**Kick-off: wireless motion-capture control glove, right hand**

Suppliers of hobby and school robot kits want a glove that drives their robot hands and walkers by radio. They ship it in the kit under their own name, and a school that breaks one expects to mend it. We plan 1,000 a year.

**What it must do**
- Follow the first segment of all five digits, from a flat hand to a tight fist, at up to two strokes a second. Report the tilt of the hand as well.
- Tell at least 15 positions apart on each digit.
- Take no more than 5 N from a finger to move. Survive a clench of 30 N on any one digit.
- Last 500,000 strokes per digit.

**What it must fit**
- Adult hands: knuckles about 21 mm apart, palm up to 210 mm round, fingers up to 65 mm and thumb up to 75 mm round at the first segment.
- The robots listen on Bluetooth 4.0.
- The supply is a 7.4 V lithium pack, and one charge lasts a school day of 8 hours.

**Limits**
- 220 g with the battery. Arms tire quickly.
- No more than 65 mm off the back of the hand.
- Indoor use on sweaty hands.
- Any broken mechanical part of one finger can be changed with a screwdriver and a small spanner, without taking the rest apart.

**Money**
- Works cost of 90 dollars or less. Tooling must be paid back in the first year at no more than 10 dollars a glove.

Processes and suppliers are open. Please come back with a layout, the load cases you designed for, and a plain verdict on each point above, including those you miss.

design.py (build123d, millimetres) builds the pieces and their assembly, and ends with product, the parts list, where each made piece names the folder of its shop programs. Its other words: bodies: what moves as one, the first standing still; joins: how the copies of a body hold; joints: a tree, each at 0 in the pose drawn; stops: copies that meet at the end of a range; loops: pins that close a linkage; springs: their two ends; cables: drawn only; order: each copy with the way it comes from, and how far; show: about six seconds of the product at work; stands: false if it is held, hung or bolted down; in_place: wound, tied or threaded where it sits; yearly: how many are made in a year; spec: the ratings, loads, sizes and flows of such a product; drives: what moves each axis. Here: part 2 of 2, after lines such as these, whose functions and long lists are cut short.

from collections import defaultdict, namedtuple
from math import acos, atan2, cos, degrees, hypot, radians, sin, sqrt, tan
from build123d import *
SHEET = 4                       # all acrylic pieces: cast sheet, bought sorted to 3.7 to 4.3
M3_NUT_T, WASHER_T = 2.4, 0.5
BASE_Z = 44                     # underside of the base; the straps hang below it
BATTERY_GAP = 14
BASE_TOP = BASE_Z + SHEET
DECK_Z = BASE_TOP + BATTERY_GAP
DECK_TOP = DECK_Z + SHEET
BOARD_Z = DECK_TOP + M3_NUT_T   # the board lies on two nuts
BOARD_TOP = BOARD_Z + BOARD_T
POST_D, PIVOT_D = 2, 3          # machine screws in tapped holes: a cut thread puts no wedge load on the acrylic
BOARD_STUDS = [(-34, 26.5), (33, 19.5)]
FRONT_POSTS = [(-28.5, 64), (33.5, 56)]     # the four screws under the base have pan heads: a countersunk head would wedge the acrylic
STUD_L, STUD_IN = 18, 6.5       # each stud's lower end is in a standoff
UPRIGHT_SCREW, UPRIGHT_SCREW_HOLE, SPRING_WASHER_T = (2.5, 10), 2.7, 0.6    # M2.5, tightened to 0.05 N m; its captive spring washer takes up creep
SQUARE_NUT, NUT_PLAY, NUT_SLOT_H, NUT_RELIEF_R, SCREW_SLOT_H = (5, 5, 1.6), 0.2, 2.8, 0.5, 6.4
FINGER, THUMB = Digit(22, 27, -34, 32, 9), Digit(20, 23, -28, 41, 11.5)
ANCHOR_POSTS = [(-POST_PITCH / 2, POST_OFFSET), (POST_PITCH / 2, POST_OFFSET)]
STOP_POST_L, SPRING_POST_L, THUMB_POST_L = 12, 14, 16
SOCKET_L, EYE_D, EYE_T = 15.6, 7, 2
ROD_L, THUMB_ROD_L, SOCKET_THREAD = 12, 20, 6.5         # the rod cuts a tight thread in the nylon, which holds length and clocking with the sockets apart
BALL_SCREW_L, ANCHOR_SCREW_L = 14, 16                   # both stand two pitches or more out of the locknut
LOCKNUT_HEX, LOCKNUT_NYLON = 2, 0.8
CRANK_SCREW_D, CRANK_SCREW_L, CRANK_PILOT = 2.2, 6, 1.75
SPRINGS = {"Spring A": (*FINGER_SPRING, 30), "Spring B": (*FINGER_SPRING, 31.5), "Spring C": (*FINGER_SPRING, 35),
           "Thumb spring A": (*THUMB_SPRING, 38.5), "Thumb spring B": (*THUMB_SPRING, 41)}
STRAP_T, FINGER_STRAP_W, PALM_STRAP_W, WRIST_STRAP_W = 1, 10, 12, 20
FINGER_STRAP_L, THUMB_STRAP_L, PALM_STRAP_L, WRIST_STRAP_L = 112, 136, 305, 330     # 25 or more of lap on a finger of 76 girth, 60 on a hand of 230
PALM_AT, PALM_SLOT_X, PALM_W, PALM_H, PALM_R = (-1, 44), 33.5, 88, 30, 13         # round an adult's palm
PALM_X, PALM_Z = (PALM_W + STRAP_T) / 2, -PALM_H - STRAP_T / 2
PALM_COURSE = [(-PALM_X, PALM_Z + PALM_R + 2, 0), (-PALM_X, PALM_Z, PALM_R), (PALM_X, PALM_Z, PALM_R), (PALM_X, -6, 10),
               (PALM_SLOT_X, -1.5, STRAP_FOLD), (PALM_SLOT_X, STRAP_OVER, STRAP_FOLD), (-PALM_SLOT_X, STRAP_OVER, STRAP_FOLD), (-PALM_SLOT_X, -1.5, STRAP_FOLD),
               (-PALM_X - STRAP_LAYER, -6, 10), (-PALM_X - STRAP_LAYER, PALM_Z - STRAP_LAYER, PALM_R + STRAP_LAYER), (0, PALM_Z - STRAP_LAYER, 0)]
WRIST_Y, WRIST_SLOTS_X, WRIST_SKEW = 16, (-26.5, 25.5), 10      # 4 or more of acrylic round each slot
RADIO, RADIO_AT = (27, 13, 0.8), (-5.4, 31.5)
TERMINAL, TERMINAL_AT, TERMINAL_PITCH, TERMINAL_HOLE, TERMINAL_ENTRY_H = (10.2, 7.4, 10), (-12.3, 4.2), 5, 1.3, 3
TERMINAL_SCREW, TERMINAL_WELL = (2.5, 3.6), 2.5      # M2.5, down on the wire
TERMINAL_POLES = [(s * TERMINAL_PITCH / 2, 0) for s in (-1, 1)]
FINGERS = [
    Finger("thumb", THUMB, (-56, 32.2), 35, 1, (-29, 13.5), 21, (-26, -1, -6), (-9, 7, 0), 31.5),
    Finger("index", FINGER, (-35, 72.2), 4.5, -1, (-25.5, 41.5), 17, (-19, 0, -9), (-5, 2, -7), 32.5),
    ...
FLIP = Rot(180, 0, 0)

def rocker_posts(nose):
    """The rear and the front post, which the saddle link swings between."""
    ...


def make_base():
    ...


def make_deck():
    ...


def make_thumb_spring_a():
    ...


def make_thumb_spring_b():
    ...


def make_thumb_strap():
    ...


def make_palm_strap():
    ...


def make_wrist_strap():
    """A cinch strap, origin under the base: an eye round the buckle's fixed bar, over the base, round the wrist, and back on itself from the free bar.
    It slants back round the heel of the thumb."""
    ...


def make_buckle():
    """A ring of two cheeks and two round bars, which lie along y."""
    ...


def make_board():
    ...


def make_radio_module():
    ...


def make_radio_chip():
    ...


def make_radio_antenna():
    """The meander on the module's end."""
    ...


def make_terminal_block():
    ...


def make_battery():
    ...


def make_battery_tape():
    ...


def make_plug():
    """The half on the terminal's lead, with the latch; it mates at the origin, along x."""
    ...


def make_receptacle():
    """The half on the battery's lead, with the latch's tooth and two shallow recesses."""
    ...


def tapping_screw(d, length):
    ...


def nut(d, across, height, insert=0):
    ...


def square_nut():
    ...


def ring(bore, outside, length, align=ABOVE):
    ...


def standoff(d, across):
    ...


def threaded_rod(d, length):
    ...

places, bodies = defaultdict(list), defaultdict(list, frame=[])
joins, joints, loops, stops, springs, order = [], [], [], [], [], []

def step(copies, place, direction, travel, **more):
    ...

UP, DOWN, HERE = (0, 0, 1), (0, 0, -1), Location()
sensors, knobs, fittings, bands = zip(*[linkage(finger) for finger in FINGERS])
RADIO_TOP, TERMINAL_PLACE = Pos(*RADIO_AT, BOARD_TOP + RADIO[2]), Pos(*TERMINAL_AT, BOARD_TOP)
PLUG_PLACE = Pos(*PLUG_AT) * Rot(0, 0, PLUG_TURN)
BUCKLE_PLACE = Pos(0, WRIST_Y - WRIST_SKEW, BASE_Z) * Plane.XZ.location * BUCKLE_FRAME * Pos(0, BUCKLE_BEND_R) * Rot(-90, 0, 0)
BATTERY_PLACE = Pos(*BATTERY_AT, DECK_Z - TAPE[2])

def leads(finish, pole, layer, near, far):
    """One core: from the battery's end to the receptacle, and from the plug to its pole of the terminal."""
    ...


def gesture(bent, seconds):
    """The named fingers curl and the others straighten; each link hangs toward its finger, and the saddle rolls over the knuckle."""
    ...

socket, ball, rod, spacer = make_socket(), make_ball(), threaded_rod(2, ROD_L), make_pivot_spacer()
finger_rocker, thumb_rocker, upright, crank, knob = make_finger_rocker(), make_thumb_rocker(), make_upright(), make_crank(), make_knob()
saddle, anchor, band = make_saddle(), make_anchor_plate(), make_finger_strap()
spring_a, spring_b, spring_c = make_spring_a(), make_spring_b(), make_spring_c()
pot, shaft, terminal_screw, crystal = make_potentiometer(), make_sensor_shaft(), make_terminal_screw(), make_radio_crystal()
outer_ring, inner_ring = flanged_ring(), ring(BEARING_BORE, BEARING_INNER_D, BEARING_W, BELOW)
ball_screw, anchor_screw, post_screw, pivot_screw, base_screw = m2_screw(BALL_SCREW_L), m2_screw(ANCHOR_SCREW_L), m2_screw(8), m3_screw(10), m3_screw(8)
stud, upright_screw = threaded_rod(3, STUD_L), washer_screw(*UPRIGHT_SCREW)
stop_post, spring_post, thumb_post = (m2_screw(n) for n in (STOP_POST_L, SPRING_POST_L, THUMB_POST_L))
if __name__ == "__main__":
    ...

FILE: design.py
    crank_screw = tapping_screw(CRANK_SCREW_D, CRANK_SCREW_L)
    locknut, trapped_nut, m3_nut = nut(2, 4, LOCKNUT_HEX, LOCKNUT_NYLON), square_nut(), nut(3, 5.5, M3_NUT_T)
    crank_washer = ring(2.7, 6, WASHER_T)
    board_standoff, front_standoff = standoff(3, 5), standoff(2, 4)
    assembly = Compound(children=[
        Pos(0, 0, DECK_Z) * make_deck(),  # Deck-1
        Pos(0, 0, BASE_Z) * make_base(),  # Base-1
        Pos(0, 0, BOARD_Z) * make_board(),  # Board-1
        *[Pos(*at, BASE_TOP) * board_standoff for at in BOARD_STUDS],  # Board standoff
        *[Pos(*at, BASE_TOP) * front_standoff for at in FRONT_POSTS],  # Front standoff
        *[Pos(*at, z) * m3_nut for z in (DECK_TOP, BOARD_TOP) for at in BOARD_STUDS],  # Board nut
        *[Pos(*at, DECK_Z - STUD_IN + STUD_L) * stud for at in BOARD_STUDS],  # Board stud
        *[Pos(*at, BASE_Z) * FLIP * base_screw for at in BOARD_STUDS],  # Base screw
        *[end * post_screw for end in [*[Pos(*at, DECK_TOP) for at in FRONT_POSTS], *[Pos(*at, BASE_Z) * FLIP for at in FRONT_POSTS]]],  # Standoff screw
        *[place * upright for place in places["Upright"]],  # Upright
        *[place * trapped_nut for place in places["Trapped nut"]],  # Trapped nut
        *[place * upright_screw for place in places["Upright screw"]],  # Upright screw
        *[place * pivot_screw for place in places["Pivot screw"]],  # Pivot screw
        *[place * spacer for place in places["Pivot spacer"]],  # Pivot spacer
        *[place * inner_ring for place in places["Bearing inner ring"]],  # Bearing inner ring
        *[place * outer_ring for place in places["Bearing outer ring"]],  # Bearing outer ring
        *[place * thumb_rocker for place in places["Thumb rocker"]],  # Thumb rocker
        *[place * finger_rocker for place in places["Finger rocker"]],  # Finger rocker
        *[place * ball for place in places["Ball"]],  # Ball
        *[place * socket for place in places["Ball socket"]],  # Ball socket
        *[place * rod for place in places["Link rod"]],  # Link rod
        places["Thumb rod"][0] * threaded_rod(2, THUMB_ROD_L),  # Thumb rod-1
        *[place * ball_screw for place in places["Ball screw"]],  # Ball screw
        *[place * anchor_screw for place in places["Anchor screw"]],  # Anchor screw
        *[place * locknut for place in places["Locknut"]],  # Locknut
        *[place * anchor for place in places["Anchor plate"]],  # Anchor plate
        *[place * stop_post for place in places["Stop post"]],  # Stop post
        *[place * spring_post for place in places["Spring post"]],  # Spring post
        *[place * thumb_post for place in places["Thumb post"]],  # Thumb post
        *[place * spring_a for place in places["Spring A"]],  # Spring A
        *[place * spring_b for place in places["Spring B"]],  # Spring B
        *[place * spring_c for place in places["Spring C"]],  # Spring C
        places["Thumb spring A"][0] * make_thumb_spring_a(),  # Thumb spring A-1
        places["Thumb spring B"][0] * make_thumb_spring_b(),  # Thumb spring B-1
        *[place * saddle for place in places["Saddle"]],  # Saddle
        *[place * band for place in places["Finger strap"]],  # Finger strap
        places["Thumb strap"][0] * make_thumb_strap(),  # Thumb strap-1
        *[place * pot for place in places["Potentiometer"]],  # Potentiometer
        *[place * shaft for place in places["Sensor shaft"]],  # Sensor shaft
        *[place * knob for place in places["Knob"]],  # Knob
        *[place * crank for place in places["Crank"]],  # Crank
        *[place * crank_washer for place in places["Crank washer"]],  # Crank washer
        *[place * crank_screw for place in places["Crank screw"]],  # Crank screw
        Pos(*RADIO_AT, BOARD_TOP) * make_radio_module(),  # Radio module-1
        RADIO_TOP * Pos(-4.2, 0.2) * make_radio_chip(),  # Radio chip-1
        *[RADIO_TOP * Pos(*at) * crystal for at in ((2.8, -3.8), (2, 4))],  # Radio crystal
        RADIO_TOP * Pos(11.3, 0.2) * make_radio_antenna(),  # Radio antenna-1
        TERMINAL_PLACE * make_terminal_block(),  # Terminal block-1
        *[TERMINAL_PLACE * Pos(*at, TERMINAL[2] - TERMINAL_WELL) * terminal_screw for at in TERMINAL_POLES],  # Terminal screw
        BATTERY_PLACE * make_battery_tape(),  # Battery tape-1
        BATTERY_PLACE * make_battery(),  # Battery-1
        PLUG_PLACE * make_plug(),  # Plug-1
        PLUG_PLACE * make_receptacle(),  # Receptacle-1
        Pos(*PALM_AT, BASE_Z) * Pos(-PALM_X - STRAP_T / 2, 0, PALM_COURSE[0][1]) * Rot(0, 90, 0) * make_palm_strap(),  # Palm strap-1
        Pos(0, WRIST_Y, BASE_Z) * make_wrist_strap(),  # Wrist strap-1
        BUCKLE_PLACE * make_buckle(),  # Buckle-1
    ])

POTENTIOMETER = "rotary potentiometer 9 mm upright, 10k linear, 300 deg, long-life track for 1 million cycles, split 6 mm shaft knurled with 18 teeth"
BEARING = "flanged ball bearing SF693ZZ 3 x 8 x 4, stainless steel"
RADIO_UNIT = "Bluetooth 4.0 module HC-08, 3.3 V"
TERMINAL_UNIT = "screw terminal 2 poles at 5 mm, 10 A"
PLUG_UNIT = "plug pair JST SM 2 poles, 3 A"
CINCH_STRAP = f"hook-and-loop cinch strap {WRIST_STRAP_W} x {WRIST_STRAP_L} with buckle"
BALL_LINK = "ball link M2 for models: nylon socket, 4.8 mm ball with two collars, 6 wide"
ACRYLIC = {"material": "acrylic", "finish": "black plastic"}
PLATED = {"material": "cold-heading steel C10C", "finish": "zinc steel"}
radio = ["Radio module-1", "Radio chip-1", "Radio crystal-1", "Radio crystal-2", "Radio antenna-1"]
terminal = ["Terminal block-1", "Terminal screw-1", "Terminal screw-2"]
pair = lambda piece, first=1: [f"{piece}-{first}", f"{piece}-{first + 1}"]
female = lambda d, pitch, z0, z1, at=(0, 0): {"male": False, "d": d, "pitch": pitch, "from": [*at, z0], "to": [*at, z1]}
male = lambda *sizes: {**female(*sizes), "male": True}
patch_screw = lambda length: {"bought": f"ISO7045 M{POST_D}x{length} with nylon locking patch"}
tapped = lambda d, pitch, places: [female(d, pitch, 0, SHEET, at) for at in places]

product = {
    "name": "Wireless motion-capture glove",
    "yearly": 1000,
    "pieces": {
        "Deck": {"folder": "deck", **ACRYLIC},
        "Base": {"folder": "base", **ACRYLIC},
        "Upright": {"folder": "upright", **ACRYLIC, "threads": tapped(PIVOT_D, 0.5, [(0, 0)])},
        "Finger rocker": {"folder": "finger_rocker", **ACRYLIC, "threads": tapped(POST_D, 0.4, rocker_posts(FINGER.nose))},
        "Thumb rocker": {"folder": "thumb_rocker", **ACRYLIC, "threads": tapped(POST_D, 0.4, rocker_posts(THUMB.nose))},
        "Crank": {"folder": "crank", **ACRYLIC},
        "Saddle": {"folder": "saddle", **ACRYLIC, "threads": tapped(POST_D, 0.4, ANCHOR_POSTS)},
        "Knob": {"folder": "knob", "material": "ABS", "finish": "#38393b plastic"},
        "Pivot spacer": {"folder": "pivot_spacer", "material": "brass C360", "finish": "brass"},
        "Anchor plate": {"folder": "anchor_plate", "material": "stainless steel 304", "finish": "stainless steel"},
        **{name: {"folder": name.lower().replace(" ", "_"), "material": "stainless steel 304", "finish": "stainless steel"} for name in SPRINGS},
        "Finger strap": {"folder": "finger_strap", "material": "fabric", "finish": "black fabric"},
        "Thumb strap": {"folder": "thumb_strap", "material": "fabric", "finish": "black fabric"},
        "Palm strap": {"folder": "palm_strap", "material": "fabric", "finish": "black fabric"},
        "Battery tape": {"folder": "battery_tape", "material": "foam", "finish": "grey foam"},
        "Board": {"folder": "board", "material": "FR4", "finish": "black plastic"},
        "Wrist strap": {"bought": CINCH_STRAP, "material": "fabric", "finish": "black fabric", "grams": 3.3},
        "Buckle": {"bought": CINCH_STRAP, "material": "acetal (POM)", "finish": "black plastic", "grams": 0.6},
        "Potentiometer": {"bought": POTENTIOMETER, "finish": "dark grey plastic", "grams": 2},
        "Sensor shaft": {"bought": POTENTIOMETER, "finish": "black plastic", "grams": 0.5},
        "Radio module": {"bought": RADIO_UNIT, "material": "FR4", "finish": "#1f7a52 plastic", "grams": 0.7},
        "Radio chip": {"bought": RADIO_UNIT, "finish": "black plastic", "grams": 0.1},
        "Radio crystal": {"bought": RADIO_UNIT, "finish": "nickel", "grams": 0.02},
        "Radio antenna": {"bought": RADIO_UNIT, "finish": "gold", "grams": 0.01},
        "Terminal block": {"bought": TERMINAL_UNIT, "finish": "#1d6fd0 plastic", "grams": 1.2,
                           "threads": [female(TERMINAL_SCREW[0], 0.45, TERMINAL_ENTRY_H, TERMINAL[2] - TERMINAL_WELL, at) for at in TERMINAL_POLES]},
        "Terminal screw": {"bought": TERMINAL_UNIT, "finish": "zinc steel", "grams": 0.2, "threads": [male(TERMINAL_SCREW[0], 0.45, -TERMINAL_SCREW[1], 0)]},
        "Battery": {"bought": "lithium polymer battery 2S 7.4 V 500 mAh with protection board and thermistor", "finish": "#1763b8 plastic", "grams": 32},
        "Plug": {"bought": PLUG_UNIT, "material": "PA6", "finish": "black plastic", "grams": 0.5},
        "Receptacle": {"bought": PLUG_UNIT, "material": "PA6", "finish": "black plastic", "grams": 0.6},
        "Bearing inner ring": {"bought": BEARING, "finish": "stainless steel", "grams": 0.25},
        "Bearing outer ring": {"bought": BEARING, "finish": "stainless steel", "grams": 0.7},
        "Ball socket": {"bought": BALL_LINK, "material": "PA6", "finish": "black plastic",
                        "threads": [{"male": False, "d": 2, "pitch": 0.4, "from": [SOCKET_L, 0, 0], "to": [SOCKET_L - SOCKET_THREAD, 0, 0]}]},
        "Ball": {"bought": BALL_LINK, "material": "brass C360", "finish": "nickel"},
        "Board standoff": {"bought": "aluminium hexagon standoff M3 x 14", "finish": "stainless steel", "grams": 0.55, "threads": [female(3, 0.5, 0, BATTERY_GAP)]},
        "Front standoff": {"bought": "aluminium hexagon standoff M2 x 14", "finish": "stainless steel", "grams": 0.41, "threads": [female(2, 0.4, 0, BATTERY_GAP)]},
        "Board stud": {"bought": "ROD M3x18"},
        "Board nut": {"bought": "ISO4032 M3"},
        "Base screw": {"bought": "ISO7045 M3x8"},
        "Standoff screw": {"bought": "ISO7045 M2x8"},
        "Trapped nut": {"bought": "square nut DIN 562 M2.5", **PLATED, "threads": [female(UPRIGHT_SCREW[0], 0.45, 0, SQUARE_NUT[2])]},
        "Upright screw": {"bought": "cross-recessed pan head screw M2.5 x 10 with captive spring washer", **PLATED,
                          "threads": [male(UPRIGHT_SCREW[0], 0.45, SPRING_WASHER_T - UPRIGHT_SCREW[1], 0)]},
        "Pivot screw": {"bought": "ISO7045 M3x10 with nylon locking patch"},
        "Link rod": {"bought": f"ROD M2x{ROD_L}"},
        "Thumb rod": {"bought": f"ROD M2x{THUMB_ROD_L}"},
        "Ball screw": {"bought": f"ISO7045 M2x{BALL_SCREW_L}"},
        "Anchor screw": {"bought": f"ISO7045 M2x{ANCHOR_SCREW_L}"},
        "Locknut": {"bought": "nylon-insert nut M2, 4 across flats, 2.8 high", **PLATED, "threads": [female(2, 0.4, 0, LOCKNUT_HEX + LOCKNUT_NYLON)]},
        "Stop post": patch_screw(STOP_POST_L),
        "Spring post": patch_screw(SPRING_POST_L),
        "Thumb post": patch_screw(THUMB_POST_L),
        "Crank screw": {"bought": f"case-hardened thread-forming screw for plastics {CRANK_SCREW_D} x {CRANK_SCREW_L}, pan head, blunt end", **PLATED,
                        "threads": [male(CRANK_SCREW_D, -0.9, -CRANK_SCREW_L, 0)]},
        "Crank washer": {"bought": "ISO7089 M2.5"},
    },
    "drives": [],  # the wearer's fingers move every axis: the glove has no motor
    "bodies": bodies,
    "joins": [*joins, ["Radio module-1", "Board-1", "solder"], ["Terminal block-1", "Board-1", "solder"], ["Battery tape-1", "Deck-1", "glue"],
              ["Battery-1", "Battery tape-1", "glue"],
              ["Palm strap-1", "Base-1", "tie"]],  # threaded through two slots and closed by hook and loop
    "joints": joints,
    "loops": loops,
    "stops": stops,
    "springs": springs,
    # Rails: pack 7.4 V (40 mA, 150 at most) - plug pair - terminal - slide switch - diode - regulator 5 V (or USB 5 V through a diode) for the
    # controller, USB bridge, lamps and potentiometers - regulator 3.3 V (15 mA) for radio and motion chip.
    # Inputs, all on the board: thumb to ring finger on A0 to A3, little finger on A6, motion chip on I2C through a level shifter, radio on D11 and D12.
    "cables": [*leads("#d8281c plastic", TERMINAL_POLES[0], 1, [((-8, -11, DECK_Z + 3), (0.7, -0.45, -0.55))],
                      [((30, 3, DECK_Z - 5), (0.4, -0.9, 0)), ((38, -8, DECK_Z - 4), (0.1, -1, 0))]),
               *leads("black plastic", TERMINAL_POLES[1], -1, [((-7.5, -11, DECK_Z - 1), (0.5, -0.4, -0.75))],
                      [((29, -1, DECK_Z - 8), (0.4, -0.9, 0)), ((36, -12, DECK_Z - 7), (0.1, -1, 0))])],
    "order": [
        *order,
        {"group": "board", "steps": [{"put": ["Board-1"]}, step(radio, HERE, UP, 5), step(terminal, HERE, UP, 6),
                                     *[step(unit, HERE, UP, 6) for unit in sensors], step(list(knobs), HERE, UP, 14)]},
        {"put": ["Deck-1"]},
        step(pair("Board standoff"), HERE, DOWN, 5), step(pair("Board stud"), HERE, UP, 14), step(pair("Board nut"), HERE, UP, 10),
        step(pair("Front standoff"), HERE, DOWN, 5), step(pair("Standoff screw"), HERE, UP, 10),
        step("@board", HERE, UP, 10), step(pair("Board nut", 3), HERE, UP, 6),
        *[s for fitting in fittings for s in fitting],
        step("Battery tape-1", HERE, DOWN, 16), step("Battery-1", HERE, DOWN, 16),
        step("Base-1", HERE, DOWN, 5), step(pair("Base screw"), HERE, DOWN, 10), step(pair("Standoff screw", 3), HERE, DOWN, 10),
        step("Buckle-1", BUCKLE_PLACE, DOWN, 5),  # it comes on the end of its strap, whose other end is threaded through the base and back through the buckle
        *[{"put": [tape], "in_place": "threaded"} for tape in ("Wrist strap-1", "Palm strap-1", *bands)],
        step(["Plug-1", "Receptacle-1"], HERE, (0, -1, 0), 10),  # each half comes on its lead, and they are plugged together last
    ],
    "show": [gesture("", 1.1), gesture("thumb index middle ring little", 1.2), gesture("", 1), gesture("thumb middle ring little", 1),
             gesture("middle ring", 1), {"move": {joint: 0 for joint in gesture("", 0)["move"]}, "seconds": 1}],
    "stands": False,  # worn on the hand
    "spec": {"grams": 220, "volts": 7.4,
             "work": [{"drive": finger.name, "by": "finger", "out": f"{finger.name} sensor", "travel": 60, "newtons": 25} for finger in FINGERS],  # the sensor's greatest drag
             "loads": [{"joint": finger.name, "newtons": 30} for finger in FINGERS]},  # a finger's full pull; under 5 N in use
}
